Our institute studies aircraft for other planets. Our own flight-test team needs a full-size set to show that an electric aeroplane can leave an entry capsule in mid-air, open by itself and fly on. The closed capsule is carried up and hangs level under our parachute, whose riser enters at the top centre. On a radio command the lower half leaves, the wing opens and the aircraft drops away. A second, identical aircraft stays open on a bench stand for checks and training.

The propeller must not turn while the aircraft is in the capsule or while a wing is unlocked. Our airfield allows no explosive or hot-wire releases. We fly at low altitude in dry weather, with or without an instrument in the nose that needs a clear forward view.

We need one set a year. It is a middle-priced research tool: standard bought parts are welcome, and dedicated production tooling is not justified. The maker is a prototype shop for wood, plastics and light metal. It has no composite laminating, and its router and sheet former take work up to 1,250 mm wide.

| Need | Target or limit |
|---|---|
| Closed capsule | at most 1.65 m across, 1.05 m high |
| Wing span, open | at least 3.2 m |
| Stall speed at sea level, with payload | at most 16 m/s |
| Aircraft, ready to fly | 5.9 kg |
| Whole set | 38.4 kg |
| Nose payload | 0.4 kg, on two M4 screws 64 mm apart |
| Drive | 22.2 V, 650 W |
| Powered flight | at least 15 min |
| Each wing half, open and locked | within 1 s of release |
| Flight load | 3 g |
| Radio | must work with the capsule shut |

**Design reasoning**

**What the drop asks of the wing**

Stall speed sets the area. I choose a span of 3.6 m, with a 175 mm chord over the middle, tapering to 60 mm at the tips. That is 0.50 m². With 7.3 kg in the air and a maximum lift coefficient of 1.2, the stall is √(2 × 71.6 / (1.225 × 0.50 × 1.2)) = 14 m/s.

At 3 g each half wing lifts about 107 N, centred 0.76 m out, so the middle sees 82 N m. Outboard of a fold at about 0.63 m the lift is 59 N on a 0.5 m lever, or 30 N m. Both figures ignore the relief from the wing's own weight.

**3.6 m of wing in a 1.5 m capsule**

The aircraft is 1,405 mm long, so nose and tail fit a round deck of 1,480 mm without folding. Only the wing folds. Two folds a side would give shorter panels, but also double the hinges, latches and switches that must all work before flight. I use one fold a side, 628 mm from the middle at the leading edge. Each outer panel is 1,172 mm long and folds under the pod. The left one lies at 170° and the right one below it at 162°, so the right must open first.

**A fold that lift holds shut**

With the hinge pin on top of the wing, lift would pull the joint open, and a latch 40 mm away would carry 30 / 0.04 = 750 N. I put the pin below the lower skin, so lift presses the upper faces together. The pin then takes 30 / 0.016 = 1.9 kN, nearly all at the front knuckle beside the spar. Across the 4 mm hardened pin that is about 150 MPa in shear. The leaves are milled from 7075.

The capsule hangs with the aircraft belly down, so a panel must lift itself. Level, it needs 0.54 kg × 9.81 × 0.40 m = 2.1 N m. A servo of the deck's size gives 0.8 N m at 300°/s. Geared 4:1 for enough torque, it would need 170 / 75 = 2.3 s, which is too slow. A long compression spring inside the centre panel instead pulls a cord over a 14 mm radius: 227 N open gives 3.2 N m, and 366 N stowed gives 5.1 N m. A two-way vane damper in line with the pin brakes the swing. I estimate 0.6 s.

A sprung 4 mm bolt catches a tongue on the outer leaf. It has 0.35 mm of play, so a tip can drop about 10 mm if a download beats the spring.

**Wood for shape, carbon for bending**

Without laminating, the wing is spruce routed from both sides, with a 2.2 mm upper skin over its bays and a 0.8 mm plywood lower skin. Spruce alone cannot carry the middle. The spar flanges are 14.7 mm apart, so each takes 82 / 0.0147 = 5.6 kN. On a bought carbon strip of 10 x 2 mm that is 280 MPa, far beyond spruce. The outer panels have 10 x 1 mm strips. The hinge leaves are bonded between the strips over about 64 mm: 30 / 0.0147 = 2.0 kN on 640 mm² is 3.2 MPa.

**A propeller round the tail boom**

A nose propeller would turn in front of the instrument. A pusher behind the pod would normally need two booms to pass it. I run one 32 x 1 mm aluminium boom through a hollow hub on two 6807 bearings. The 640 mm propeller parks level, parallel to the deck.

The motor sits under the boom. A 17-tooth steel pinion drives a 68-tooth acetal wheel, module 1. The blades need about 2 N m at 1,800 rpm, and the drive is rated for 2.2 N m. That puts 2.2 / 0.034 = 65 N on a tooth 8 mm wide, about 19 MPa. Two side scoops feed air past the motor's heat sink and out at the pod's tail.

The maple blades are steep, 43° at 220 mm radius, which suits fast flight. Near the stall they meet the air at too great an angle, so the estimated 13 N of thrust must be measured. If it falls short of the drag, the blades need less pitch.

**Tail and controls**

At 25 m/s the tailplane can see about 23 N. On the 0.61 m from the rear clamp that is 14 N m, or 19 MPa in the boom's plain tube. The elevator, at full dynamic pressure, takes 7 N at 16 mm, or 0.11 N m. Each moving surface has a servo rated at 0.3 N m, with equal 20 mm arms, and hangs on polyester film, which has no play. The tail servos sit in a printed plug inside the boom.

**Pod and balance**

The belly and hatch are 1.5 mm polycarbonate, formed over simple formers with 2° of draft. Plywood frames and a tray stiffen the belly. The saddle, drive cover and scoops have inserts, openings and ducts, so they are printed in ABS.

The batteries lie ahead of the wing, and a 10 mm steel plate sits behind the nose frame. I estimate the balance at 66 mm behind the leading edge without payload and 41 mm with it, against a neutral point at 83 mm or more. The aircraft must not fly without the plate. The payload's two screws also hold it, and on those alone a change of payload could leave it out, so it is bonded to the nose frame as well.

**Holding on and letting go**

The deck is 9 mm plywood with four 280 mm holes to save mass, made in two halves for the router and spliced by a keel. A T-shaped key passes through a slot in the wing. A servo turns it by 90° to let go. It turns back for the next flight and needs no charge. Two posts in the same slot locate the aircraft, and two turning hooks hold the panels. Both panels open and lock while the key still holds the aircraft.

The key holds the wing 2 mm into foam pads. With soft foam, about 10 kPa, I estimate 0.64 N m of the servo's 0.8 N m. Harder foam could stall it, so the pads' grade has to be fixed by its measured pressure at 2 mm before release.

Four servo-driven rods hold the lower shell. Eight spring plungers push it off with 8 × 15 = 120 N, and its weight helps.

**Shells that pass radio**

Metal shells would block the command. Each half is 2.5 mm ABS in four formed quarters, which suits the 1,250 mm sheet. Straps cover the seams. A blister in the lower shell gives room to the right panel's tip.

**Wiring and the propeller lock**

The 22.2 V, 9 Ah battery feeds the drive through a 40 A fuse and a pull-out arming plug. A separate 7.4 V battery keeps the controls alive if the drive is cut. Wing leads run in an 11 mm conduit, and the aileron leads cross under the hinge pins, inside the folds. Tail leads run through the boom, inside the turning hub.

Each fold has two switches in series, one for the closed joint and one for the bolt. The motor may run only when all four are shut and a magnetic sensor has seen the deck and then lost it for 0.4 s. In the capsule its controller holds the blades level.

**Assembly and service**

Caps, webs, leaves and the shut spring tubes go into the wing before its lower skin. The hub is built onto the boom, and the tail follows. Two dowels through the boom's lower wall gauge its bulkheads while they cure in the belly. The pod is closed, the wing screwed on, the panels pinned and the cords tightened through taped windows. The hatch and drive cover unscrew. On the deck, with the lower shell off, the control battery can still be switched and charged from the pod's side.

**Check against the brief**

- Capsule: met; 1,506 mm over the latch rods, of 1,650 allowed, and about 945 mm high, of 1,050. The riser enters at the top centre, where the upper shell's taped cap is peeled off.
- Span: met, 3.6 m against at least 3.2 m.
- Stall: 14 m/s by calculation; to be tested.
- Aircraft mass: missed; about 6.9 kg before payload, the price of wood in place of laminate. May it weigh that much, as the stall and 3 g sums already assume, and the set 2.0 kg more, or should an outside laminator build a lighter wing and pod at a higher price?
- Set mass: missed, about 44 kg. Beyond the 2.0 kg from the two aircraft, 44 - 38.4 - 2.0 = 3.6 kg must come out of the deck and shells, by more and larger deck holes and thinner sheet; what that costs in stiffness at the latches and in strength at the bridle brackets has to be worked out.
- Payload: the screws are 64 mm apart as asked. The instrument shares the short nose and its 45 x 17 mm port with the camera and the pitot tube, which leave no gap there wider than 12 mm, so its room and a clear view aren't shown. How large is the instrument? The port must grow or the camera move to suit it. The balance with 0.4 kg is to be tested.
- Drive: met, a 650 W motor on 22.2 V.
- Powered flight: 9 Ah / 25 A = 22 min; to be tested.
- Opening within 1 s: 90 / 300 = 0.3 s for the hook and 0.6 s for the swing make 0.9 s by estimate; to be tested.
- 3 g: to be tested, above all the bonds at the hinge leaves.
- Radio through the shells, level hang on the deck's three bridle legs and the propeller lock: to be tested.
- No explosive or hot-wire release: met.
- Bench stand: met, a plywood cradle with foam pads. The boom's axis is 130 mm up and a blade reaches 320 mm, so for drive checks the cradle must be clamped at the bench's edge, with the propeller, about 300 mm behind it, clear of the bench.
- Dry weather: accepted as a limit, since the electronics are not sealed.
- Price: not costed; parts and shop hours have to be added up.

The model that follows doesn't yet show the lighter deck and shells, or a nose changed to suit the instrument. They hold up its release, as does the answer on the aircraft's mass, which decides the wing and pod.

design.py (build123d, millimetres) builds the pieces and their assembly, and ends with product, the parts list, where each made piece names the folder of its shop programs. Its other words: bodies: what moves as one, the first standing still; joins: how the copies of a body hold; joints: a tree, each at 0 in the pose drawn; stops: copies that meet at the end of a range; loops: pins that close a linkage; couples: gears, screws, belts and cables; followers: pushed along until they touch; springs: their two ends; cables: drawn only; order: each copy with the way it comes from, and how far; show: about six seconds of the product at work; stands: false if it is held, hung or bolted down; yearly: how many are made in a year; spec: the ratings, loads, sizes and flows of such a product; drives: what moves each axis; tools: tool points with their payload; balances: it walks, flies, swims or balances. Part 1 of 5:

FILE: design.py
"""Aurora MarsFlyer test set: an open airframe on its cradle, a stowed airframe on the capsule's deck, and both shell halves."""
import functools
import math
from bisect import bisect
from itertools import accumulate

from build123d import *


# An airframe's own frame: x to its left wing, y aft of the leading edge, z up from the boom's axis.
GLUE = 0.1  # bond line

HALF_SPAN, CHORD, TIP_CHORD, TAPER_X = 1800, 175, 60, 665
TIP_R = 10
WING_Z = 42  # the flat underside
FOIL_TOP = [(0, 3), (1.25, 5.2), (2.5, 6.35), (5, 7.85), (10, 9.6), (20, 11.3), (30, 11.7), (40, 11.4), (50, 10.5), (60, 9.2), (68, 7.5)]  # per cent of the chord, after Clark Y
FOIL_NOSE = [(0, 3), (0.8, 1.4), (2.5, 0.45), (6, 0)]
EDGE_T = 1.4  # trailing edge
TOP_SKIN, LOWER_SKIN, RIB = 2.2, 0.8, 4
SKIN_FRONT, SKIN_REAR, SKIN_END = 11, 0.86, 1620
BAY_FRONT, BAY_REAR, BAY_R = 14, 0.82, 3.5
CENTRE_RIBS = [57 + 125 * k for k in range(5)]
OUTER_BAYS = [(716, 848, BAY_REAR), (852, 984, BAY_REAR), (988, 1096, 0.66), (1146, 1296, 0.66), (1300, 1448, 0.66), (1452, 1600, 0.66)]  # from, to, rear edge
SPAR_Y, SPAR_W, CENTRE_CAP, OUTER_CAP, OUTER_WEB = 33, 10, 2, 1, 6
CAP_END, CAP_START, SPAR_END, SPAR_SLOPE = 623, 648, 1600, 0.0105
LEAD_Y, OUTER_LEAD_Y, LEAD_W, LEAD_Z = 88, 67, 11, 7  # conduits, which let a servo plug of 7.9 x 2.6 through
WING_SCREW_X, WING_SCREW_Y, WING_SCREW_SEAT = 47, (23, 155), (16, 3.5)
HARD_POINT, WING_SCREW_HOLE = (8, 1.8), 8.1  # tube and wall; the screws clamp through these, not through the spruce
KEY_SLOT, KEY_Y = (47, 8.4), 55
SOCKET_WALL, SOCKET_H, STRIKE = 2, 19, (60, 30, 2)  # metal lines the slot from below, and its flange takes the key's bar
PANEL_GROOVES = {"seam": ((650, 71), (1084, 49), 2, 0.3), "dimple": ((1084, 49), (1126, 47), 6, 0.9)}  # in each outer panel's upper face: from, to, the diameter of its round, depth

# Folds. u runs outboard across the hinge line, v aft along it, w up from it.
FOLD_X, FOLD_SKEW, FOLD_DROP, FOLD_GAP = 628, 11, 2.5, 0.4
FOLD_RANGE, CROSSED, STOWED = 170.8, 163.6, {"left": 170, "right": 162}  # a panel meets the pod, the right one meets the left; as they are stowed
LEAF_V, LEAF_T, LEAF_LOW, LEAF_TOP = (24, 98), 10, 3.4, 18
KNUCKLE_R, INNER_KNUCKLES, OUTER_KNUCKLES = 5, [(32.1, 41), (81, 89.9)], [(24, 32), (90, 98)]
PIN_D, BUSH_D, PIN_PLAY = 4, 6, 0.04
INNER_TANG, OUTER_TANG = 560, 712
TONGUE_V, TONGUE_T, TONGUE_L, TONGUE_SLOT = 57, 3, 42, (-45, 9, 5)
TONGUE_ROOT, TONGUE_SCREWS = 24, [(8, 54.5), (18, 54.5)]
TONGUE_RAMP = 1.5  # the greased lead-in that pushes the bolt back starts so far behind the tongue's tip
CORD_V, CORD_R, CORD_D, QUADRANT_R, QUADRANT_V = 49.5, 14, 1.2, 15, 46.5
NIPPLE, CORD_STOP = (3, 5), (6, 7)  # the cord's ends at tongue and piston
NIPPLE_W = QUADRANT_R - NIPPLE[0] / 2 - 0.05  # the nipple lies under the outer leaf's roof, and the cord's groove falls to it
LATCH_W, LATCH_NOSE, LATCH_SEAT, LATCH_END, LATCH_STROKE, LATCH_PLAY = 12, -39, -48, -70, 3.7, 0.35
LATCH_SPRING = dict(wire=0.5, outer=4.6, active_coils=9, free_length=17, fitted_length=12)
LATCH_PIN, LATCH_PIN_AT, LATCH_PIN_IN, PIN_SLOT = (2, 16), 2, 2.2, (12, 2.2, 2.3)  # across the bolt's collar and so far past its axis; its slot's round, height, and centre behind the wall
SWITCH, SWITCH_HOLES, SWITCH_STROKE, SWITCH_SPARE = (12.8, 5.8, 7.3), [(-5.8, -3.25), (-5.8, 3.25)], 0.8, 0.4  # length, width, and base behind the pressed button
BOLT_SWITCH_V, LEAF_SWITCH_V, INNER_BAR = 69, 72, 20
LATCH_WINDOW, LATCH_COVER = (-62, 60, 86), (-58, 73)  # under both switches and the aileron lead's plug
CROSSING_V, LEAD_PLUG, LEAD_PLUG_AT = 72, (24, 8, 4), (-48, 81)
DAMPER_V, DAMPER, DAMPER_EAR, DAMPER_SCREW_V = 102, (18, 30), 3, (13, 29)  # a vane damper in line with the pin
DAMPER_ARM, DAMPER_EYE, DAMPER_LUG_TOP = (7, 4), (25, -1.5), 9.5  # its arm's width and thickness, and the arm's screw in (u, w)
SPRING_SEAT_X, SPRING_Y, SPRING_Z = 570, 53.5, 8.6
CORD_WAY, FAIRLEAD_U, FAIRLEAD_R = 4.5, -20.5, 20  # the way's front wall ends in a greased round that turns the cord square to the pin
# 227 N open and 366 N stowed give 3.2 and 5.1 N m; the level panel's weight takes 2.1, the latch 0.25 and friction 0.35
FOLD_SPRING = dict(wire=2.5, outer=13.2, active_coils=96, free_length=393, fitted_length=326)
CORD_RATE = math.radians(CORD_R)  # mm of cord a degree of fold
STOWED_SPRING = {side: round(FOLD_SPRING["fitted_length"] - angle * CORD_RATE, 1) for side, angle in STOWED.items()}
PISTON_L, OVERTRAVEL, TUBE_PLUG = 14, 3, (8, 2, 6)  # bore, flange, spigot; without its cord the piston rests on a plug
SPRING_TUBE = (15, 0.5, FOLD_SPRING["fitted_length"] + PISTON_L + OVERTRAVEL + 2 * TUBE_PLUG[2])
ADJUSTER, ADJUSTER_IN = (4, 24, 6, 4), 10  # thread, its length, head across and high; how far it is screwed into the piston
CORD_WINDOW, CORD_WINDOW_X, COVER_T, COVER_LAP = (60, 24), 185, 0.25, 4  # where the cord is drawn tight and set

# Control surfaces hang on a strip of film whose middle 3 mm stay unbonded, and each is worked by a parallelogram
AILERON_X, AILERON_HINGE, AILERON_SERVO_X, AILERON_SERVO_Y, AILERON_SERVO_Z = (1000, 1560), 0.75, 1125, 52, 5.2
HINGE_GAP, HINGE_BEVEL, STRIP_W, STRIP_T = 0.5, 30, 12, 0.1
ARM, ARM_PLANE, ARM_T, ROD_D, ROD_BEND = 20, 3, 2, 2, 3
ROD_LEG = ROD_BEND + ARM_T + 4.5
SERVO = (23.5, 8, 17, 6)  # length, width, height, shaft from the end
HORN_TAB = (8, 20)
KEEPER = (ROD_D - 0.09, 4, 2)  # bore, outside, length
THROWS = {"aileron": 30, "elevator": 20, "rudder": 25}

NOSE_Y, NOSE_DOME, POD_END, PARTING, SEAM = -405, 40, 428, -18, 0.15
POD_ROWS = [(NOSE_Y, 43, -56, 20, 2.4, 2.4), (-335, 52, -61, 33, 2.9, 2.8), (-290, 58, -64, 45, 3.7, 3.3), (-230, 61, -66, 52, 5, 4), (-150, 61, -66, 52, 5, 4), (250, 61, -66, 52, 5, 4),
            (320, 61, -66, 52, 5, 4), (355, 60, -61, 47, 4.2, 3.6), (385, 55, -51, 40, 3.3, 3), (410, 44, -41, 33, 2.8, 2.4), (POD_END, 31, -32, 27, 2.7, 2.1)]  # station, half width, bottom, top, fullness above and below
POD_WALL, PRINT_WALL, POD_DRAFT = 1.5, 1.8, 2
NOTCH_W, NOTCH_Y = 45, 352
PORT, PORT_X, PORT_Z, LENS_D = (45, 17, 3), 9, -28, 12.5  # width, depth under the parting, corners
INLET_D, INLET_Y, INLET_Z, SCOOP_Y, SCOOP, SCOOP_RAMP, SCOOP_BACK, SCOOP_WALL = 24, 222, -35, 196, (17, 30, 12), 30, 20, 1.8  # cooling air for the motor; the scoop's rise, width and straight length
SADDLE_DECK, SADDLE_OPENING, SADDLE_LIP = 3, (72, 26, 150), 10
NOSE_FRAME_Y, FRAME_YS, FRAME_T, TRAY_Z, TRAY_T, TRAY_W = -352, (-200, -8, 166), 4, -42, 3, 88
WEIGHT_T, WEIGHT_ROOM, WEIGHT_SLOT, WEIGHT_SCREW = 10, 1.5, (40, -39), (32, -8)  # the nose weight, its room in the pod, its slot's width and floor, and its screws in (x, z)
BATTERY_FRAME_Y, BATTERY_STOP, TRAY_TENON = -335, (56, 6), 40  # carries the tray's nose and stops the battery; its upstand's width and top
RAIL, HATCH_SCREW_Y, HATCH_SCREW_Z, COVER_SCREW_Z = (8, 20), (-174, -30), -12, -10
BATTERY, BATTERY_Y, STRAP_Y, STRAP_W = (65, 170, 60), -245.5, (-295, -180), 20
CONTROL_BATTERY, CONTROL_BATTERY_Y = (36, 72, 19), -245  # on top of the drive battery, for the balance
BOARD, BOARD_T, BOARD_HOLES, BOARD_Y, BOARD_LIFT = (62, 76), 1.6, (54, 68), 48, 7
ARMING_Y, ARMING_Z, JACK_Y = 120, 10, 92  # the arming plug on the left, the switch and its charging jack on the right
ROCKER_HOLE, JACK_HOLE, PANEL_T = (19.2, 12.9), 8.2, 2.4  # for a 19 x 13 rocker switch and a 5.5 x 2.1 jack
UNITS = {"Battery plug": ((16, 32, 8), (0, -115)), "Receiver": ((22, 36, 12), (-24, -46)), "Radio": ((26, 44, 11), (22, -48)), "Inertial unit": ((22, 22, 8), (0, -8)),
         "Motor controller": ((36, 60, 14), (-18, 130)), "Fuse": ((14, 32, 14), (28, 128))}  # size, and place on the tray
SOCKETS = {**{f"servo {k + 1}": (-18 + 6 * k, 29) for k in range(7)}, "supply": (0, 18), "receiver": (-24, -21), "radio": (-24, -8), "right switch": (-24, 4), "left switch": (-24, 13),
           "inertial unit": (24, -22), "pitot": (24, -9), "camera": (24, 2), "hall sensor": (24, 13), "separation": (-24, 22)}  # on the board
PLUG_H, CORE_D, SUPPLY_CORE, HALL = 14, 0.9, 1.8, (6, 5, 2.3)
SEPARATION_AT = (-17, KEY_Y + (KEY_SLOT[1] - HALL[1]) / 2 - GLUE, 1)  # a Hall sensor low in the wing's slot, between the key's bar and the slot's end

# Propeller drive
BOOM_D, BOOM_WALL, BOOM_Y, BOOM_END = 32, 1, 174, 880
BULKHEAD_YS, BULKHEAD_T, BULKHEAD_X, CLAMP_X, CLAMP_GAP = (178, 300), 8, 58.2, 22, 0.4
BOOM_DOWEL, DOWEL_IN = (4, 10), 7  # one in each bulkhead's seat sets the boom's place and the tail's roll
MODULE, PINION_TEETH, WHEEL_TEETH, BACKLASH, WHEEL_T = 1, 17, 68, 0.15, 8
MOTOR_Z = -MODULE * (PINION_TEETH + WHEEL_TEETH) / 2
MOTOR, MOTOR_SHAFT, MOTOR_PCD, MOTOR_PILOT = (36, 65), (5, 29), 25, 13
HEAT_SINK, SINK_FINS, SINK_GAP = (66, 50, 1.5), range(-10, 11, 5), 4  # width, length, ring; its fins, and its place ahead of the bulkhead
HUB_Y, WHEEL_PILOT, BEARING, BEARING_GAP = 322, 2, (35, 47, 7), 21  # 6807; the wheel's spigot enters the bearings' seat
BEARING_Y = HUB_Y + WHEEL_PILOT
SLEEVE_Y, SLEEVE_END, SLEEVE_NUT_T = BULKHEAD_YS[1] + BULKHEAD_T + 2 * GLUE, 367, 6
GUARD_Y, GUARD_T, VENT_W, VENTS = 336, 3, 8, [(6, -56, -33), (18, -56, -33), (30, -55, -23), (42, -50, -23)]  # x, from and to
HUB_FLANGE, HUB_BARREL, HUB_BARREL_END, HUB_PCD = (60, 6), 52, 372, 54
HUB_D, HUB_BORE, HUB_SEAT, HUB_FLATS, HUB_END = 40, 33.5, 38, 36, 458
PROP_Y, PROP_R, YOKE_L, YOKE_H, YOKE_T = 440, 320, 168, (48, 32), 3
BLADE_ROOT, BLADE_BOLTS = (42, 30, 10), (54, 74)  # start, height, thickness
BLADE_ROWS = [(112, 36, 9, 42), (135, 43, 7.5, 50), (170, 42, 6, 48), (220, 34, 4.6, 43), (270, 23, 3.4, 39), (305, 13, 2.6, 36), (PROP_R, 6, 2, 35)]  # radius, chord, thickness, pitch angle

# Tail
TAIL_LE, TAIL_HINGE, TAIL_FLANK, TAIL_TE, TAIL_HALF = 895, 968, 958, 1000, 287
TAIL_FOIL, TAIL_EDGE = [(0, 0), (2.5, 1.5), (10, 2.6), (25, 3.3), (48, 3.6), (76, 3.35), (100, 2.8)], 0.7  # per cent of the way to the flat flank, half thickness
TAIL_CORNER, TAIL_CLIP = 26, (24, 15)
FIN_ROOT, FIN_TOP, FIN_LE, FIN_CORNER = 3.8, 287, (900, 930), 18  # outline
SKID_DEPTH, RUDDER_FOOT = 85, (5, 16)  # outline
MOUNT_Y, CONE_Y, CONE_END, CONE_D = 782, 935, 964, 14
MOUNT_SCREW_Y, MOUNT_SCREW_ANGLE = (789, 801), 135  # from the top, toward the left wing
TAIL_SERVO_Y, TAIL_SERVO_TOP = {"elevator": 856, "rudder": 826}, 8

# Cradle
AXIS_Z = 130  # the open airframe's boom above the floor
CRADLE_W, CRADLE_H, CRADLE_Y, CRADLE_END, CRADLE_SIDE, CRADLE_PAD = 200, 105, (-143, 140), 12, 6, 22
BAND_Y, BAND_W, BAND_T = -48, 6, 1.5

# Deck: its own frame has z out of the face that carries the airframe, and y toward the tail
DECK_D, DECK_T, DECK_HOLE_D, DECK_HOLE_XY = 1480, 9, 280, 260  # plywood in two halves, as the router takes 1,250
DECK_AT, DECK_YAW, DECK_TILT, DECK_ROLL = (6, 2294), -7, 44, 2.2
RIM_W, RIM_H, RIM_SIDE, RIM_FOOT = 25, 25, (-7, 90), (-90, -31)
STOW_Y, STOW_Z, SEPARATION = -322, 71.5, 600
DECK_BOARD_Y = 120
KEEL, TONGUE_WAY = (120, -690, 550), (64, 12)
FIN_SLOT = [(15, 552), (35, 605), (35, 705)]  # half its outline: 24 of room beside the fin and 27 at its ends
BIG_SERVO, LATCH_SERVO_R, LATCH_ARM, LATCH_SWING, LATCH_ROD_Z, LATCH_TIP_R = (40, 20, 26, 10), 596, 16, 60, 18.5, 737  # length, width, depth under the lugs, shaft from the end
LATCH_ROD_D, LATCH_BEND, LATCH_POINT = 3, 4.5, 0.8
LATCH_KEEPER = (LATCH_ROD_D - 0.09, 5.5, 2)
CLEAT, CLEAT_SCREW_Z, SHELL_WASHER = (28, 28, 30), LATCH_ROD_Z + 1, (4.3, 9, 0.8)  # for the back shell, whose rim stands 1 off the front shell's
BLOCK_AT, BLOCK_H, BLOCK_PITCH, BLOCK_SKEW = [(544, 395), (-544, 395), (-393, -540), (393, -540)], 70, 48, 8
BRIDLE_X, BRIDLE_BOLTS, STRAP_BOLTS, WASHER = 434, (24, 52), [(34, 426), (34, 448)], (6.4, 18, 1.6)
BRIDLE_ANGLE, BRIDLE_EYE, DECK_BOLT_HOLE = (50, 5, 76), (12, 32), 6.6  # leg, wall, length; diameter, drop
FORE_BRIDLE_Y, BRIDLE_CORD, BRIDLE_KNOT_Y = -600, 4, -150  # the third leg's bracket, under the pod; where the legs' knot is laid behind the keel
SWITCH_BOX, SWITCH_BOX_AT = (26, 48, 26), (-10, 13)  # in the middle of the keel, in reach through the back shell's crown; the places of switch and jack
REST_Y, REST_W, WING_PAD_X = 290, 62, 85
PAD, WING_PAD_T, NOSE_PAD_T, NOSE_PAD_Y = (50, 40), 10, 22, -520  # the key draws the airframe 2 into them
KEY_D, KEY_SHANK, KEY_BAR, BRACKET_H, COUPLER_D, CROSS_PIN = 5, 8, (4, 24), 34, 14, 2
KEY_GUIDE, POST_D, POST_H, POST_LEAD = (64, 28, 4), 8, 18, 1.5  # a post stands in each end of the wing's slot, with 0.2 of play
POST_MAGNET, POST_MAGNET_SEAT = (5, 15), (5.1, 15.1)  # one in each post, south pole toward its tip, for the airframe's separation sensor
HOOKS = {"right": (96, -109, 68, 230.5), "left": (-385, -56, -69, 93)}  # x, y, heading and height of each panel's hook
HOOK_L, HOOK_BEND = 30, 8

SHELL_D, SHELL_H, SHELL_T, SHELL_SLOPE, SHELL_NOSE_R, SHELL_SHOULDER = 1490, 470, 2.5, 21, 600, 36
SHELL_BAND, BAND_DRAFT, SHELL_DRAFT, SHELL_KNEE = 45, 3, 8, 100  # the skirt is steep at its rim and leans in above
CROWN_FOOT, CROWN_SLOPE, CROWN_CAP = 10, 35, (194, 1.5)  # a collar rises at so many degrees round the nose, and a flat cap shuts it
SHELL_SEAM, SEAM_STRAP = 0.5, (30, 1)  # cement fills the seam between two quarters
SHELL_GUIDE, GUIDE_PLAY = (12, 22, 70), 0.3  # the guide's width, depth and height over the deck
SHELL_AT = {"front": (-1392, 1417, -126), "back": (1882, 1359, -92)}  # on the floor, and the heading of the blister
BLISTER_ANGLE, BLISTER_BLEND = 19, 12  # from a seam; the upper wing tip lies in the front shell's blister
BLISTERS = {"front": (385, 148, 76, 141, 73, 21), "back": (435, 120, 56, 62, 36, -4)}  # radius on the shell, three half axes, depth of their centre, and their lean to the cone

ADD, CUT, KEEP = Mode.ADD, Mode.SUBTRACT, Mode.INTERSECT
SIDES = {"left": 1, "right": -1}
WORLD, OVER = Location(), Rot(180, 0, 0)
X, Y, Z = Vector(1, 0, 0), Vector(0, 1, 0), Vector(0, 0, 1)


def sin(degrees):
    return math.sin(math.radians(degrees))


def cos(degrees):
    return math.cos(math.radians(degrees))


def tan(degrees):
    return math.tan(math.radians(degrees))


# Features

def outline(points, r=0.0):
    """A polygon whose corners are rounded by r, or by a point's third number."""
    with BuildSketch() as sketch:
        flat = [p[:2] for p in points]
        Polygon(*(flat if sum(a[0] * b[1] - a[1] * b[0] for a, b in zip(flat, flat[1:] + flat[:1])) > 0 else flat[::-1]), align=None)
        for p in points:
            if radius := p[2] if len(p) > 2 else r:
                fillet(sketch.vertices().sort_by_distance((*p[:2], 0))[0], radius)
    return sketch.sketch


def corners(x0, x1, y0, y1):
    return [(x0, y0), (x1, y0), (x1, y1), (x0, y1)]


def centred(x, y, more=0.0):
    return corners(-x / 2 - more, x / 2 + more, -y / 2 - more, y / 2 + more)


def prism(shape, z0, z1, on=Plane.XY, r=0.0):
    """A sketch or a list of corners, extruded from z0 to z1 along a plane's normal."""
    return extrude(on.offset(z0) * (outline(shape, r) if isinstance(shape, list) else shape), amount=z1 - z0, dir=on.z_dir, mode=Mode.PRIVATE)


def pad(shape, z0, z1, on=Plane.XY, r=0.0, mode=ADD):
    add(prism(shape, z0, z1, on, r), mode=mode)


def pocket(shape, z0, z1, on=Plane.XY, r=0.0):
    pad(shape, z0, z1, on, r, CUT)


def boss(d, z0, z1, at=(0, 0), on=Plane.XY, mode=ADD):
    add(on.location * Solid.make_cylinder(d / 2, z1 - z0, Plane((*at, z0))), mode=mode)


def bore(d, z0, z1, at=(0, 0), on=Plane.XY):
    boss(d, z0, z1, at, on, CUT)


def turned(profile, at=Location(), mode=ADD):
    """Revolves corners (diameter, z) about Z."""
    add(at * revolve(Plane.XZ * outline([(d / 2, z) for d, z in profile]), Axis.Z, mode=Mode.PRIVATE), mode=mode)


def ring(inner, outer, length, edge=0.3):
    """The corners of a ring with chamfered ends."""
    e = 2 * edge
    return [(inner + e, 0), (outer - e, 0), (outer, edge), (outer, length - edge), (outer - e, length), (inner + e, length), (inner, length - edge), (inner, edge)]


def hexagon(across):
    return [(across / 2 / cos(30) * cos(60 * k), across / 2 / cos(30) * sin(60 * k)) for k in range(6)]


def mirrored(piece):
    with BuildPart() as part:
        add(mirror(piece, Plane.YZ, mode=Mode.PRIVATE))
    return part.part


def place(at, z=Z, x=None):
    return Location(Plane(at, z_dir=z) if x is None else Plane(at, x_dir=x, z_dir=z))


FACING = Plane.XZ  # sketches in (x, z), normal toward the nose


# Wing

def chord(x):
    """The outer panel's chord at x."""
    return CHORD - (CHORD - TIP_CHORD) * (x - TAPER_X) / (HALF_SPAN - TAPER_X)


def foil(c):
    """The edges of a section in (y, z): lower nose, curved top, flat rear top, trailing edge, flat underside."""
    top = [Vector(c * u / 100, c * h / 100 + EDGE_T * (u / 100) ** 0.25) for u, h in FOIL_TOP]
    nose, end = [Vector(c * u / 100, c * h / 100) for u, h in FOIL_NOSE], Vector(c, EDGE_T)
    run = lambda rows: [0, *accumulate(math.dist(a, b) for a, b in zip(rows, rows[1:]))]
    curve = lambda points, rows, ways: Edge.make_spline(points, [Vector(w).normalized() * c / 100 for w in ways], parameters=run(rows), scale=False)
    return [curve(nose, FOIL_NOSE, [(0, -1), (1, 0)]), curve(top, FOIL_TOP, [(0, 1), end - top[-1]]), Edge.make_line(top[-1], end), Edge.make_line(end, (c, 0)), Edge.make_line((c, 0), nose[-1])]


@functools.cache
def centre_form():
    """The centre panel's plain outside, longer than the piece."""
    return Solid.extrude(Plane.YZ.offset(-TAPER_X - 10) * Face(Wire(foil(CHORD))), X * 2 * (TAPER_X + 10))


@functools.cache
def outer_form():
    """The left outer panel's plain outside, longer than the piece."""
    return Solid.make_loft([Plane.YZ.offset(x) * Wire(foil(chord(x))) for x in (FOLD_X - 10, HALF_SPAN + 10)], ruled=True)


def plan(u, v):
    """A point of the left fold in the wing's plan."""
    return FOLD_X + u * cos(FOLD_SKEW) + v * sin(FOLD_SKEW), v * cos(FOLD_SKEW) - u * sin(FOLD_SKEW)


def across(x, y):
    """A point of the wing's plan in the left fold's (u, v)."""
    return (x - FOLD_X) * cos(FOLD_SKEW) - y * sin(FOLD_SKEW), (x - FOLD_X) * sin(FOLD_SKEW) + y * cos(FOLD_SKEW)


def meets(u, y):
    """Where the line u of the fold crosses the station y."""
    return FOLD_X + (u + y * sin(FOLD_SKEW)) / cos(FOLD_SKEW), y


def fold_box(u0, u1, v0, v1):
    return [plan(u, v) for u, v in corners(u0, u1, v0, v1)]


def sided(points, s):
    return [(s * p[0], *p[1:]) for p in points]


SPAR_EDGES = (SPAR_Y - SPAR_W / 2 - GLUE, SPAR_Y + SPAR_W / 2 + GLUE)
LEAF_ROOF = LEAF_TOP - FOLD_DROP + GLUE
SPAR_FLOOR = LOWER_SKIN + GLUE
KEY_WAY = corners(-KEY_SLOT[0] / 2, KEY_SLOT[0] / 2, KEY_Y - KEY_SLOT[1] / 2, KEY_Y + KEY_SLOT[1] / 2)
KEY_WAY_R = KEY_SLOT[1] / 2 - 0.1
DAMPER_END, DAMPER_ROOM = DAMPER_V + DAMPER_ARM[1] + 0.3 + DAMPER[1], DAMPER[0] / 2 + 1.5
DAMPER_ROOF = DAMPER_LUG_TOP - FOLD_DROP + GLUE
INNER_SLOT, OUTER_SLOT = (fold_box(u0, u1, TONGUE_V - TONGUE_SLOT[2] / 2, TONGUE_V + TONGUE_SLOT[2] / 2) for u0, u1 in ((TONGUE_SLOT[0], 6), (-6, TONGUE_SLOT[1])))
CENTRE_ROOF = LEAF_ROOF + CENTRE_CAP + GLUE


def outer_roof(x):
    """The ceiling of the outer panel's spar channel."""
    return LEAF_ROOF + OUTER_CAP + GLUE - SPAR_SLOPE * (x - CAP_START)


def centre_plan():
    half = [meets(-FOLD_GAP, -5), meets(-FOLD_GAP, CHORD + 5)]
    return half + sided(half[::-1], -1)


def centre_bays():
    """Each bay between two ribs: from x, to x, and its rear edge at both."""
    return [(*sorted((s * (a + RIB / 2), s * (b - RIB / 2))), BAY_REAR * CHORD, BAY_REAR * CHORD) for s in (1, -1) for a, b in zip(CENTRE_RIBS, CENTRE_RIBS[1:])]


def outer_bays():
    return [(a, b, rear * chord(a), rear * chord(b)) for a, b, rear in OUTER_BAYS]


def front_bay(row):
    """Ahead of the spar and across it, no higher than the spar's channel."""
    return corners(row[0], row[1], BAY_FRONT, SPAR_EDGES[1] + 2 * BAY_R + 0.2)


def rear_bay(row):
    return [(row[0], SPAR_EDGES[1]), (row[1], SPAR_EDGES[1]), (row[1], row[3]), (row[0], row[2])]


def centre_pockets():
    """Flat-topped rooms under the centre panel: name, corners, height."""
    end, tube = CENTRE_RIBS[-1] + RIB / 2, SPRING_TUBE[0] / 2 + GLUE
    hinge = [(end, SPAR_Y), (*meets(-16, SPAR_Y), 0), plan(-16, 18), plan(8, 18), plan(8, 102), meets(-30, 100), (end, 100)]
    rooms = [("hinge bay", hinge, LEAF_ROOF), ("damper bay", fold_box(-INNER_BAR - 1.5, 8, LEAF_V[1] - 10, DAMPER_END + 2), DAMPER_ROOF),
             ("spring channel", corners(CORD_WINDOW_X - CORD_WINDOW[0] / 2, SPRING_SEAT_X + 4, SPRING_Y - tube, SPRING_Y + tube), SPRING_Z + tube)]
    through = lambda y0, y1: corners(-TAPER_X - 20, TAPER_X + 20, y0, y1)
    socket = [(x, KEY_Y + y) for x, y in centred(*KEY_SLOT, SOCKET_WALL + GLUE)]
    return [("skin rebate", through(SKIN_FRONT, SKIN_REAR * CHORD), LOWER_SKIN), ("spar channel", through(*SPAR_EDGES), CENTRE_ROOF), ("conduit", through(LEAD_Y - LEAD_W / 2, LEAD_Y + LEAD_W / 2), LEAD_Z),
            ("seat of the key's socket", socket, SOCKET_H + GLUE), *((name, sided(points, s), z) for name, points, z in rooms for s in (1, -1))]


@functools.cache
def make_centre_panel():
    with BuildPart() as part:
        add(centre_form())
        pad(centre_plan(), -1, 30, mode=KEEP)
        room = Pos(0, 0, -TOP_SKIN) * centre_form()
        add([prism(rear_bay(row), -1, 30, r=BAY_R) & room for row in centre_bays()], mode=CUT)
        add([prism(front_bay(row), -1, CENTRE_ROOF, r=BAY_R) & room for row in centre_bays()], mode=CUT)
        for _, points, z in centre_pockets():
            pocket(points, -1, z, r=BAY_R - 0.3)
        pocket(KEY_WAY, -1, 30, r=KEY_WAY_R)
        for s in SIDES.values():
            pocket(sided(INNER_SLOT, s), -1, 30, r=2.2)
            for y in WING_SCREW_Y:
                bore(WING_SCREW_HOLE, -1, 30, (s * WING_SCREW_X, y))
    return part.part


def make_hard_point(length):
    with BuildPart() as part:
        boss(HARD_POINT[0], 0, length)
        bore(HARD_POINT[0] - 2 * HARD_POINT[1], 0, length)
    return part.part


def make_front_hard_point():
    return make_hard_point(WING_SCREW_SEAT[0])


def make_rear_hard_point():
    return make_hard_point(WING_SCREW_SEAT[1])


def make_key_socket():
    """Its origin is the middle of the slot, on the wing's underside."""
    with BuildPart() as part:
        pad(centred(*STRIKE[:2]), -GLUE - STRIKE[2], -GLUE, r=6)
        pad(centred(*KEY_SLOT, SOCKET_WALL), -GLUE, SOCKET_H, r=KEY_WAY_R + SOCKET_WALL)
        pocket(centred(*KEY_SLOT), -5, SOCKET_H, r=KEY_WAY_R)
    return part.part


def make_cord_cover():
    with BuildPart() as part:
        pad(centred(*CORD_WINDOW, COVER_LAP), 0, COVER_T, r=2 * COVER_LAP)
    return part.part


def skin_notches(way):
    """What a lower skin leaves open for the knuckles, the quadrant, the switches, the lead and the damper; way is 1 outboard, -1 inboard."""
    rows = [(LEAF_V[0] - 4, LEAF_V[1] + 4, 6.5)]
    if way < 0:
        rows += [(INNER_KNUCKLES[0][1], TONGUE_V + 4, 17), (*LATCH_WINDOW[1:], -LATCH_WINDOW[0]), (LEAF_V[1], DAMPER_END + 2, INNER_BAR + 1.5)]
    else:
        rows += [(CROSSING_V - 6, CROSSING_V + 6, 21), (OUTER_KNUCKLES[1][0] - 2, DAMPER_V + DAMPER_ARM[1] + 2, DAMPER_EYE[0] + 6), (LEAF_V[1], DAMPER_END + 2, DAMPER_ROOM)]
    return [fold_box(-5 * way, reach * way, v0, v1) for v0, v1, reach in rows]


@functools.cache
def make_centre_skin():
    with BuildPart() as part:
        pad(corners(-TAPER_X, TAPER_X, SKIN_FRONT + 0.2, SKIN_REAR * CHORD - 0.2), 0, LOWER_SKIN)
        pad(centre_plan(), 0, LOWER_SKIN, mode=KEEP)
        pocket(centred(*KEY_SLOT, SOCKET_WALL + GLUE), -1, 2, Plane((0, KEY_Y, 0)), r=KEY_WAY_R + SOCKET_WALL)
        pocket(corners(-16, 16, LEAD_Y - 5, LEAD_Y + 5), -1, 2, r=4)
        for s in SIDES.values():
            bore(WING_SCREW_HOLE, -1, 2, (s * WING_SCREW_X, WING_SCREW_Y[0]))
            pocket(centred(*CORD_WINDOW), -1, 2, Plane((s * CORD_WINDOW_X, SPRING_Y, 0)), r=COVER_LAP)
            for notch in skin_notches(-1):
                pocket(sided(notch, s), -1, 2)
    return part.part


def make_centre_web():
    with BuildPart() as part:
        Box(2 * (INNER_TANG - 0.5), SPAR_W, LEAF_ROOF - SPAR_FLOOR - CENTRE_CAP - 2 * GLUE, align=(Align.CENTER, Align.CENTER, Align.MIN))
    return part.part


def make_carbon_strip(length, thickness):
    with BuildPart() as part:
        Box(length, SPAR_W, thickness, align=(Align.MIN, Align.CENTER, Align.MIN))
    return part.part


def aileron_point(x):
    """A point of the left aileron's hinge line, in the middle of its strip."""
    flank = foil(chord(x))[2]
    return Vector(x, 0, GLUE + STRIP_T / 2) + Plane.YZ.from_local_coords(flank @ ((100 * AILERON_HINGE - FOIL_TOP[-1][0]) / (100 - FOIL_TOP[-1][0])))


AILERON_AXIS = (aileron_point(AILERON_X[1]) - aileron_point(AILERON_X[0])).normalized()
AILERON_L = round((aileron_point(AILERON_X[1]) - aileron_point(AILERON_X[0])).length)
AILERON_AFT = Z.cross(AILERON_AXIS).normalized()
AILERON_FRAME = Plane(aileron_point(AILERON_SERVO_X), x_dir=AILERON_AFT, z_dir=AILERON_AXIS)  # sketches in (aft, up), from the horn's inboard face
AILERON_SERVO = (AILERON_SERVO_Y - round(AILERON_FRAME.origin.Y), AILERON_SERVO_Z - round(AILERON_FRAME.origin.Z, 1))  # its shaft in that frame


def aileron_plan(aft, along):
    """A point of the wing's plan, from the aileron's horn."""
    p = AILERON_FRAME.from_local_coords((aft, 0, along))
    return p.X, p.Y


def outer_plan():
    edge = lambda x: (x, AILERON_HINGE * chord(x) - HINGE_GAP, 3.1)
    a, b = AILERON_X[0] - 2, AILERON_X[1] + 2
    return [meets(FOLD_GAP, -5), (HALF_SPAN - 40, -5), (HALF_SPAN - TIP_R, -0.2), (HALF_SPAN, 0.6, TIP_R - 2), (HALF_SPAN, TIP_CHORD + 5), (b, chord(b) + 5), edge(b), edge(a), (a, chord(a) + 5), meets(FOLD_GAP, CHORD + 10)]


def outer_skin_plan(less):
    step, rear = AILERON_X[0] - 8 - less, AILERON_HINGE - 0.04
    return [(FOLD_X - 20, SKIN_FRONT + less), (SKIN_END - less, SKIN_FRONT + less), (SKIN_END - less, rear * chord(SKIN_END) - less), (step, rear * chord(step) - less),
            (step, SKIN_REAR * chord(step) - less), (FOLD_X - 20, SKIN_REAR * chord(FOLD_X - 20) - less)]


def outer_pockets():
    """Flat-topped rooms under the left outer panel: name, corners, height."""
    hinge = [plan(-8, 18), plan(12, 18), (*meets(12, SPAR_Y), 0), meets(36, SPAR_Y), plan(36, DAMPER_V + 1.5), plan(-8, DAMPER_V + 1.5)]
    arm, body = DAMPER_V + DAMPER_ARM[1] + 2, DAMPER_END + 2
    damper = [plan(-8, LEAF_V[1]), plan(DAMPER_EYE[0] + 6, LEAF_V[1]), plan(DAMPER_EYE[0] + 6, arm), (*plan(DAMPER_ROOM, arm), 0), plan(DAMPER_ROOM, body), plan(-8, body)]
    front, rear = AILERON_SERVO[0] - SERVO[3] - 3, AILERON_SERVO[0] + SERVO[0] - SERVO[3] + 3
    servo = [aileron_plan(a, b) for a, b in corners(front, rear, -ARM_PLANE - SERVO[2] - 2, ARM_T + 9)]
    conduit = corners(meets(24, OUTER_LEAD_Y)[0], aileron_plan(rear, -ARM_PLANE - SERVO[2] + 6)[0], OUTER_LEAD_Y - LEAD_W / 2, OUTER_LEAD_Y + LEAD_W / 2)
    return [("skin rebate", outer_skin_plan(0), LOWER_SKIN), ("hinge bay", hinge, LEAF_ROOF), ("damper bay", damper, DAMPER_ROOF), ("servo bay", servo, AILERON_SERVO_Z + SERVO[1] / 2 + 2 * GLUE), ("conduit", conduit, LEAD_Z)]


OUTER_CHANNEL = corners(FOLD_X - 10, SPAR_END + 6, *SPAR_EDGES)


def under_outer_roof():
    return prism([(FOLD_X - 20, -2), (HALF_SPAN, -2), (HALF_SPAN, outer_roof(HALF_SPAN)), (FOLD_X - 20, outer_roof(FOLD_X - 20))], -CHORD - 20, 20, FACING)


def groove_line(start, end, d, depth):
    """The centre line of a round groove in the left outer panel's upper face."""
    return [Vector(x, y, foil(chord(x))[1].find_intersection_points(Axis((y, 0, 0), Y))[0].Y + d / 2 - depth) for x, y in (start, end)]


@functools.cache
def make_left_panel():
    with BuildPart() as part:
        add(outer_form())
        pad(outer_plan(), -1, 30, mode=KEEP)
        room, low = Pos(0, 0, -TOP_SKIN) * outer_form(), under_outer_roof()
        add([prism(rear_bay(row), -1, 30, r=BAY_R) & room for row in outer_bays()], mode=CUT)
        add([prism(front_bay(row), -1, 30, r=BAY_R) & low & room for row in outer_bays()], mode=CUT)
        add(prism(OUTER_CHANNEL, -1, 30, r=BAY_R) & low, mode=CUT)
        for _, points, z in outer_pockets():
            pocket(points, -1, z, r=BAY_R - 0.3)
        pocket(OUTER_SLOT, -1, 30, r=2.2)
        for groove in PANEL_GROOVES.values():
            (a, b), r = groove_line(*groove), groove[2] / 2
            section = outline([(0, -r, 0), (r, -r), (r, (b - a).length + r), (0, (b - a).length + r, 0)], r - 0.02)
            add(place(a, b - a, (b - a).cross(Z).cross(b - a)) * revolve(Plane.XZ * section, Axis.Z, mode=Mode.PRIVATE), mode=CUT)
    return part.part


def make_right_panel():
    return mirrored(make_left_panel())


@functools.cache
def make_left_skin():
    with BuildPart() as part:
        pad(outer_skin_plan(0.2), 0, LOWER_SKIN, r=BAY_R)
        pocket(fold_box(-80, FOLD_GAP, -20, 2 * CHORD), -1, 2)
        for notch in skin_notches(1):
            pocket(notch, -1, 2)
        pocket([aileron_plan(AILERON_SERVO[0] + a, b) for a, b in servo_hatch()], -1, 2, r=1.5)
        bore(8, -1, 2, plan(TONGUE_ROOT + NIPPLE[1] / 2, CORD_V))  # the cord is threaded in here
    return part.part


def make_right_skin():
    return mirrored(make_left_skin())


def servo_hatch(more=0):
    """The opening under an aileron's servo, in (aft, outboard) from the root of its arm."""
    return corners(-SERVO[3] - 3 - more, SERVO[0] - SERVO[3] + 2 + more, -ARM_PLANE - SERVO[2] - 1.5 - more, ARM_T + 2 + more)


def make_servo_cover():
    with BuildPart() as part:
        pad(servo_hatch(COVER_LAP), 0, COVER_T, r=COVER_LAP)
        pocket(corners(-9, 9, -1, ARM_T + 1), 0, COVER_T, r=1)
    return part.part


def make_outer_web():
    """Lies flat: x along the span, y up from the lower cap."""
    high = lambda x: outer_roof(x) - SPAR_FLOOR - 2 * OUTER_CAP - 3 * GLUE
    with BuildPart() as part:
        pad([(0, 0), (SPAR_END - OUTER_TANG - 0.5, 0), (SPAR_END - OUTER_TANG - 0.5, high(SPAR_END)), (0, high(OUTER_TANG + 0.5))], 0, OUTER_WEB)
    return part.part


def hinge_relief():
    """What is cut from a control surface's front, in (aft, up) from its hinge line."""
    return [(-150, 20), (HINGE_GAP, 20), (HINGE_GAP, -1), (HINGE_GAP + 15 * tan(HINGE_BEVEL), -16), (-150, -16)]


AILERON_HORN_SLOT = [aileron_plan(a, b) for a, b in corners(HORN_TAB[0] - 1.2, HORN_TAB[1] + 1.2, -GLUE, ARM_T + GLUE)]


@functools.cache
def make_left_aileron():
    with BuildPart() as part:
        add(outer_form())
        pad(corners(*AILERON_X, 0, CHORD), -1, 30, mode=KEEP)
        pocket(hinge_relief(), -200, 600, AILERON_FRAME)
        pocket(AILERON_HORN_SLOT, -1, 30, r=1.05)
    return part.part


def make_right_aileron():
    return mirrored(make_left_aileron())


def make_hinge_strip(length):
    with BuildPart() as part:
        Box(length, STRIP_W, STRIP_T, align=(Align.CENTER, Align.CENTER, Align.MIN))
    return part.part


def make_aileron_strip():
    return make_hinge_strip(AILERON_L - 4)


def make_horn(top, low):
    """In (aft, up) from the hinge line: its tab fills the surface from top, at both ends, down to low."""
    with BuildPart() as part:
        pad([(HORN_TAB[0], -top[0]), (HORN_TAB[0], -low), (-3, -ARM + 1.8), (1.8, -ARM - 3), (HORN_TAB[1], -low), (HORN_TAB[1], -top[1])], 0, ARM_T)
        boss(7.2, 0, ARM_T, (0, -ARM))
        bore(ROD_D + 0.05, 0, ARM_T, (0, -ARM))
    return part.part


def make_aileron_horn():
    return make_horn((2.5, 5.2), 9.5)


def make_rod(length):
    """A wire from pin to pin along x, its ends bent down through arm and horn."""
    with BuildPart() as part:
        with BuildLine(Plane.XZ) as path:
            FilletPolyline((0, -ROD_LEG), (0, 0), (length, 0), (length, -ROD_LEG), radius=ROD_BEND)
        with BuildSketch(Plane.XY.offset(-ROD_LEG)):
            Circle(ROD_D / 2)
        sweep(path=path.line)
    return part.part


AILERON_ROD = math.hypot(*AILERON_SERVO)


def make_aileron_rod():
    return make_rod(AILERON_ROD)


# Fold hardware, built in the left fold's (u, v, w)

UW = Plane((0, 0, 0), x_dir=(1, 0, 0), z_dir=(0, -1, 0))  # sketches in (u, w); its normal is -v
VW = Plane.YZ  # sketches in (v, w); its normal is u


CORD_FLOOR, CORD_GROOVE, RELIEF, PLUG_TAP, SUNK_D = SPRING_Z + FOLD_DROP - 1, 1.5, KNUCKLE_R + 0.6, 8, 7
CORD_WALLS = (SPRING_Y - CORD_WAY / 2, SPRING_Y + CORD_WAY / 2)
FAIRLEAD_V = across(*meets(FAIRLEAD_U, CORD_WALLS[0]))[1]


LATCH_BACK, SHELF_W, LATCH_PIN_U = TONGUE_V + 5, LATCH_W + SWITCH[1] / 2, LATCH_SEAT - LATCH_PIN_AT
SWITCH_SEATS = {"bolt": (LATCH_PIN_U + LATCH_PIN[0] / 2 + 0.02, BOLT_SWITCH_V, -1), "leaf": (-0.02, LEAF_SWITCH_V, 1)}  # each pressed button's tip, and the way it looks
SWITCH_SCREWS = [(u + hand * x, v + y) for u, v, hand in SWITCH_SEATS.values() for x, y in SWITCH_HOLES]
SWITCH_BAY, SWITCH_LEAD_D = corners(-SWITCH[2] - 4, 6, LEAF_SWITCH_V - 8.5, LEAF_SWITCH_V + 8.5), 3
PIN_SLOT_AT = (LATCH_PIN_U - LATCH_STROKE / 2, LATCH_BACK + PIN_SLOT[2])
DAMPER_SCREW_U, EYE_TAP = -(LEAF_T + INNER_BAR) / 2, (3, 8, 10)
DAMPER_SCREWS = [(DAMPER_SCREW_U, DAMPER_V + v) for v in DAMPER_SCREW_V]


def leaf_plan(way):
    """The outline of the inner (-1) or outer (1) leaf."""
    front, rear, t = SPAR_Y - SPAR_W / 2, SPAR_Y + SPAR_W / 2, way * LEAF_T
    at = lambda u, y, r=0: (*across(*meets(u, y)), r)
    if way < 0:
        seat, back, shelf, deep = (SPRING_Y - 6.5, SPRING_Y + 6.5), LATCH_BACK, SWITCH_SEATS["bolt"][0], BOLT_SWITCH_V + 7
        return [(0, LEAF_V[0]), (t, LEAF_V[0]), at(t, front, 1.6), across(INNER_TANG, front), across(INNER_TANG, rear), at(-24, rear, 3.2), at(-24, seat[0], 3.2), across(SPRING_SEAT_X, seat[0]),
                across(SPRING_SEAT_X, seat[1] + 2), (LATCH_END, TONGUE_V - 5), (LATCH_END, back), (shelf, back, 3.2), (shelf, deep), (shelf + 10, deep), (shelf + 10, back, 3.2),
                (-INNER_BAR, back, 3.2), (-INNER_BAR, DAMPER_END), (t, DAMPER_END), (t, LEAF_V[1], 1.6), (0, LEAF_V[1])]
    end, arm, eye = TONGUE_ROOT + 9, OUTER_KNUCKLES[1][0], DAMPER_EYE[0] + 4
    return [(0, LEAF_V[0]), (t, LEAF_V[0]), at(t, front, 3.2), across(OUTER_TANG, front), across(OUTER_TANG, rear), at(end, rear, 3.2), (end, TONGUE_V + 6, 3), (t, TONGUE_V + 6, 3.2),
            (t, arm, 3.2), (eye, arm), (eye, DAMPER_V), (t, DAMPER_V), (t, LEAF_V[1], 1.6), (0, LEAF_V[1])]

def leaf_blank(way, own, other, cap):
    """Bar, tang and knuckles, with room for the other leaf's knuckles and for the lower spar cap."""
    pad(leaf_plan(way), LEAF_LOW, LEAF_TOP)
    step = [across(*p) for p in corners(*((INNER_TANG - 10, CAP_END + 0.5) if way < 0 else (CAP_START - 0.5, OUTER_TANG + 10)), SPAR_Y - 12, SPAR_Y + SPAR_W / 2 + 3.2)]
    pocket(step, 0, LEAF_LOW + cap + GLUE, r=3.2)
    for v0, v1 in other:
        pocket(corners(-way * 8, way * RELIEF, v0 - (3 if way > 0 and v0 > TONGUE_V or v0 == LEAF_V[0] else 0.1), v1 + (3 if way > 0 and v0 < TONGUE_V or v1 == LEAF_V[1] else 0.1)), 0, RELIEF, r=1.6)
    for v0, v1 in own:
        boss(2 * KNUCKLE_R, -v1, -v0, on=UW)
        pad(corners(0, way * KNUCKLE_R, v0, v1), 0, KNUCKLE_R + 1)


@functools.cache
def make_left_inner_leaf():
    with BuildPart() as part:
        leaf_blank(-1, INNER_KNUCKLES, OUTER_KNUCKLES, CENTRE_CAP)
        pocket(corners(-TONGUE_L - 3, 6, TONGUE_V - 2.25, TONGUE_V + 2.25), -6, 20, r=2.1)
        pocket(corners(-QUADRANT_R - 3, 6, QUADRANT_V - 0.75, TONGUE_V + 1), -6, 20, r=2.1)
        front, rear = (across(SPRING_SEAT_X - 5, y) for y in CORD_WALLS)
        pocket([front, (FAIRLEAD_U, FAIRLEAD_V, FAIRLEAD_R), (-QUADRANT_R, FAIRLEAD_V), across(*meets(-QUADRANT_R, CORD_WALLS[1])), rear], CORD_FLOOR, 20)  # the cord's way
        bore(PIN_D, -LEAF_V[1], -LEAF_V[0], on=UW)
        bore(PIN_D, LATCH_SEAT - 2, -TONGUE_L, (TONGUE_V, LATCH_W), VW)
        turned([(0, LATCH_SEAT + 1.5), (5, LATCH_SEAT), (5, LATCH_END + PLUG_TAP), (6, LATCH_END + PLUG_TAP), (6, LATCH_END), (0, LATCH_END)], place((0, TONGUE_V, LATCH_W), X), CUT)  # M6
        pocket(corners(LATCH_END, -INNER_BAR - 10, LATCH_BACK, LATCH_BACK + 20), 0, SHELF_W)
        bore(PIN_SLOT[0], LATCH_W - PIN_SLOT[1] / 2, LATCH_W + PIN_SLOT[1] / 2, PIN_SLOT_AT)
        pocket(SWITCH_BAY, 0, SHELF_W, r=2.1)
        bore(SWITCH_LEAD_D, -INNER_BAR, 0, (LEAF_SWITCH_V, LATCH_W), VW)
        for at in SWITCH_SCREWS:
            bore(2, SHELF_W, LEAF_TOP, at)  # M2
        pocket([(-INNER_BAR - 10, LEAF_V[1] - 4), (-LEAF_T, LEAF_V[1] - 4, 3.2), (-LEAF_T, LEAF_V[1]), (0, LEAF_V[1]), (0, DAMPER_END), (-INNER_BAR - 10, DAMPER_END)], DAMPER_LUG_TOP, LEAF_TOP)
        pad(corners(-INNER_BAR, -LEAF_T, DAMPER_SCREWS[0][1] - 5, DAMPER_END), DAMPER_EAR / 2, LEAF_LOW)
        for at in DAMPER_SCREWS:
            bore(3, 0, DAMPER_LUG_TOP, at)  # M3
    return part.part


def make_right_inner_leaf():
    return mirrored(make_left_inner_leaf())


@functools.cache
def make_left_outer_leaf():
    with BuildPart() as part:
        leaf_blank(1, OUTER_KNUCKLES, INNER_KNUCKLES, OUTER_CAP)
        pocket(corners(-6, TONGUE_ROOT + 6, QUADRANT_V - GLUE, TONGUE_V + TONGUE_T / 2 + GLUE), -6, QUADRANT_R, r=2.1)
        span = Plane((*across(CAP_START, SPAR_Y), LEAF_TOP), x_dir=(cos(FOLD_SKEW), sin(FOLD_SKEW), 0), z_dir=(sin(FOLD_SKEW), -cos(FOLD_SKEW), 0))
        pocket([(0, 0), (80, -80 * SPAR_SLOPE), (80, 2), (0, 2)], -SPAR_W / 2 - 0.5, SPAR_W, span)  # the tang falls with the upper cap
        bore(BUSH_D, -LEAF_V[1], -LEAF_V[0], on=UW)
        pad(corners(DAMPER_EYE[0] - 4, DAMPER_EYE[0] + 4, OUTER_KNUCKLES[1][0], DAMPER_V), -KNUCKLE_R, LEAF_LOW)
        tapped(*EYE_TAP, place((DAMPER_EYE[0], DAMPER_V, DAMPER_EYE[1]), Y))
        for u, v in TONGUE_SCREWS:
            turned([(0, QUADRANT_R - 1), (3.4, QUADRANT_R - 1), (3.4, LEAF_TOP - (SUNK_D - 3.4) / 2), (SUNK_D, LEAF_TOP), (0, LEAF_TOP)], Pos(u, v), CUT)
    return part.part


def make_right_outer_leaf():
    return mirrored(make_left_outer_leaf())


@functools.cache
def make_left_tongue():
    """The blade that the latch catches, and the quadrant on which the cord pulls."""
    rear, low = TONGUE_V + TONGUE_T / 2, LEAF_LOW + 0.1
    with BuildPart() as part:
        boss(2 * QUADRANT_R, -rear, -QUADRANT_V, on=UW)
        pocket([(-1, -QUADRANT_R - 2), (KNUCKLE_R, -2), (KNUCKLE_R, low, 2.1), (20, low), (20, -QUADRANT_R - 2)], -rear, -QUADRANT_V, UW)
        pad([(0, low), (TONGUE_ROOT, low), (TONGUE_ROOT, QUADRANT_R), (0, QUADRANT_R)], -rear, -QUADRANT_V, UW)
        catch = LATCH_W - PIN_D / 2 - LATCH_PLAY
        pad([(0, low), (0, QUADRANT_R), (-TONGUE_L + 12, QUADRANT_R - 2), (-TONGUE_L + 5, catch), (-TONGUE_L, catch), (-TONGUE_L, catch - 1.2), (-TONGUE_L + TONGUE_RAMP, low)], -rear, -rear + TONGUE_T, UW)
        floor, groove = CORD_R - CORD_D / 2, (-CORD_V - CORD_GROOVE / 2, -CORD_V + CORD_GROOVE / 2, UW)
        with BuildSketch(mode=Mode.PRIVATE) as way:
            Circle(QUADRANT_R + 1)
            Circle(floor, mode=CUT)
            add(outline(corners(0, 30, -30, 30)), mode=CUT)
            add(outline([(0, floor), (TONGUE_ROOT, NIPPLE_W - CORD_D / 2), (TONGUE_ROOT, QUADRANT_R + 1), (0, QUADRANT_R + 1)]))
            add(outline([(0, -floor), (0, -QUADRANT_R - 1), (6, -QUADRANT_R - 1), (6, -floor)]))
        pocket(way.sketch, *groove)
        bore(PIN_D + 0.2, -rear, -QUADRANT_V, on=UW)
        for at in TONGUE_SCREWS:
            bore(3, low, QUADRANT_R, at)  # M3
    return part.part


def make_right_tongue():
    return mirrored(make_left_tongue())


PIN_L, PIN_GROOVE, PIN_GROOVE_AT = LEAF_V[1] - LEAF_V[0] + 6, (3.2, 0.65), 2.9  # for DIN 6799 3.2


def make_hinge_pin():
    d, (g, w) = PIN_D - PIN_PLAY, PIN_GROOVE
    half = [(0, 0), (d - 0.8, 0), (d, 0.4), (d, PIN_GROOVE_AT - w), (g, PIN_GROOVE_AT - w), (g, PIN_GROOVE_AT), (d, PIN_GROOVE_AT)]
    with BuildPart() as part:
        turned(half + [(d, PIN_L - z) for d, z in half[::-1]])
    return part.part


def make_hinge_bush():
    with BuildPart() as part:
        turned(ring(PIN_D, BUSH_D + 0.03, OUTER_KNUCKLES[0][1] - OUTER_KNUCKLES[0][0], 0.2))
    return part.part


LATCH_COLLAR = LATCH_SEAT - (LATCH_END + 6) - LATCH_SPRING["fitted_length"]


def make_latch_bolt():
    """Its origin is the collar's seat."""
    d, nose, tail = PIN_D - PIN_PLAY, LATCH_NOSE - LATCH_SEAT, LATCH_STROKE - LATCH_COLLAR - LATCH_SPRING["fitted_length"]
    with BuildPart() as part:
        turned([(0, nose), (d - 2, nose), (d, nose - 1), (d, 0.3), (4.9, 0.02), (4.9, -LATCH_COLLAR), (3.2, -LATCH_COLLAR), (3.2, tail + 0.3), (2.6, tail), (0, tail)])
        bore(LATCH_PIN[0] + 0.05, -3, 3, (0, -LATCH_PIN_AT), Plane.YZ)
    return part.part


def make_spring(spring, length):
    with BuildPart() as part:
        boss(spring["outer"], 0, length)
        bore(spring["outer"] - 2 * spring["wire"], 0, length)
    return part.part


def make_latch_spring():
    return make_spring(LATCH_SPRING, LATCH_SPRING["fitted_length"])


def make_fold_spring():
    return make_spring(FOLD_SPRING, FOLD_SPRING["fitted_length"])


def make_left_stowed_spring():
    """The fold spring, as a stowed panel presses it."""
    return make_spring(FOLD_SPRING, STOWED_SPRING["left"])


def make_right_stowed_spring():
    return make_spring(FOLD_SPRING, STOWED_SPRING["right"])


def make_spring_tube():
    with BuildPart() as part:
        boss(SPRING_TUBE[0], 0, SPRING_TUBE[2])
        bore(SPRING_TUBE[0] - 2 * SPRING_TUBE[1], 0, SPRING_TUBE[2])
    return part.part


def make_tube_plug():
    """Its origin is the flange's outer face."""
    (hole, flange, spigot), d = TUBE_PLUG, SPRING_TUBE[0] - 2 * SPRING_TUBE[1] - GLUE
    with BuildPart() as part:
        turned([(hole + 2, 0), (SPRING_TUBE[0], 0), (SPRING_TUBE[0], flange), (d, flange), (d, flange + spigot - 0.4), (d - 0.8, flange + spigot), (hole, flange + spigot), (hole, 1)])
    return part.part


def make_piston():
    """A funnel on the spring's side leads the cord into the adjuster's thread."""
    d, funnel = SPRING_TUBE[0] - 2 * SPRING_TUBE[1] - 0.2, TUBE_PLUG[0]
    with BuildPart() as part:
        turned([(funnel, 0), (d - 0.8, 0), (d, 0.4), (d, PISTON_L - 0.4), (d - 0.8, PISTON_L), (ADJUSTER[0], PISTON_L), (ADJUSTER[0], (funnel - ADJUSTER[0]) / 2)])  # M4
    return part.part


# Pod

def pod_section(y, half, low, top, above, below, side=0):
    """The outline across the pod at a station; both halves lean in from the parting by the draft. side 1 or -1 gives that half only."""
    edges = []
    for high, power in ((top - PARTING, above), (low - PARTING, below)):
        lean = min(tan(POD_DRAFT) * abs(high), 0.6 * half)
        turns = [k * math.pi / 400 for k in range(401)]
        rise = [abs(math.sin(t)) ** (2 / power) if 0 < k < 400 else 0 for k, t in enumerate(turns)]
        fine = [Vector((half - lean * r) * math.copysign(abs(math.cos(t)) ** (2 / power), math.cos(t)), y, PARTING + high * r) for t, r in zip(turns, rise)]
        run = [0, *accumulate((b - a).length for a, b in zip(fine, fine[1:]))]
        spots = [(bisect(run, s := run[-1] * k / 12) - 1, s) for k in range(1, 12)]
        points = [fine[0], *(fine[i] + (fine[i + 1] - fine[i]) * ((s - run[i]) / (run[i + 1] - run[i])) for i, s in spots), fine[-1]]
        ways = [Vector(-lean, 0, way * high).normalized() * (run[-1] / 12) for way in (1, -1)]
        edges.append(Edge.make_spline(points, ways, parameters=list(range(13)), scale=False))
    return Wire([edges[side < 0], Edge.make_line((-half, y, PARTING), (half, y, PARTING))] if side else edges)


def even(rows, count):
    """Rows at even steps and closer at both ends, on curves that pass through the given ones and never overshoot them."""
    steps = [math.hypot(b[0] - a[0], max(abs(v - u) for u, v in zip(a[1:4], b[1:4]))) for a, b in zip(rows, rows[1:])]
    rates = [[(v - u) / h for u, v in zip(a, b)] for a, b, h in zip(rows, rows[1:], steps)]
    slopes = [rates[0], *([2 * p * q / (p + q) if p * q > 0 else 0 for p, q in zip(a, b)] for a, b in zip(rates, rates[1:])), rates[-1]]
    out = []
    for i in (0, 0.2, 0.5, *range(1, count - 1), count - 1.5, count - 1.2, count - 1):
        s, k = i * sum(steps) / (count - 1), 0
        while k < len(steps) - 1 and s > steps[k]:
            s, k = s - steps[k], k + 1
        t, h = s / steps[k], steps[k]
        out.append([(1 + 2 * t) * (1 - t) ** 2 * a + t * (1 - t) ** 2 * h * p + t * t * (3 - 2 * t) * b + t * t * (t - 1) * h * q for a, b, p, q in zip(rows[k], rows[k + 1], slopes[k], slopes[k + 1])])
    return out


def inset_fullness(a, b, power, da, db):
    """The fullness of a section that is inset by da and db, so that its wall is as thick at the corners."""
    reach = lambda a, b: 2 * a * b / math.hypot(a, b)
    return -1 / math.log2((reach(a, b) * 2 ** (-1 / power) - (da + db) / 2) / reach(a - da, b - db))
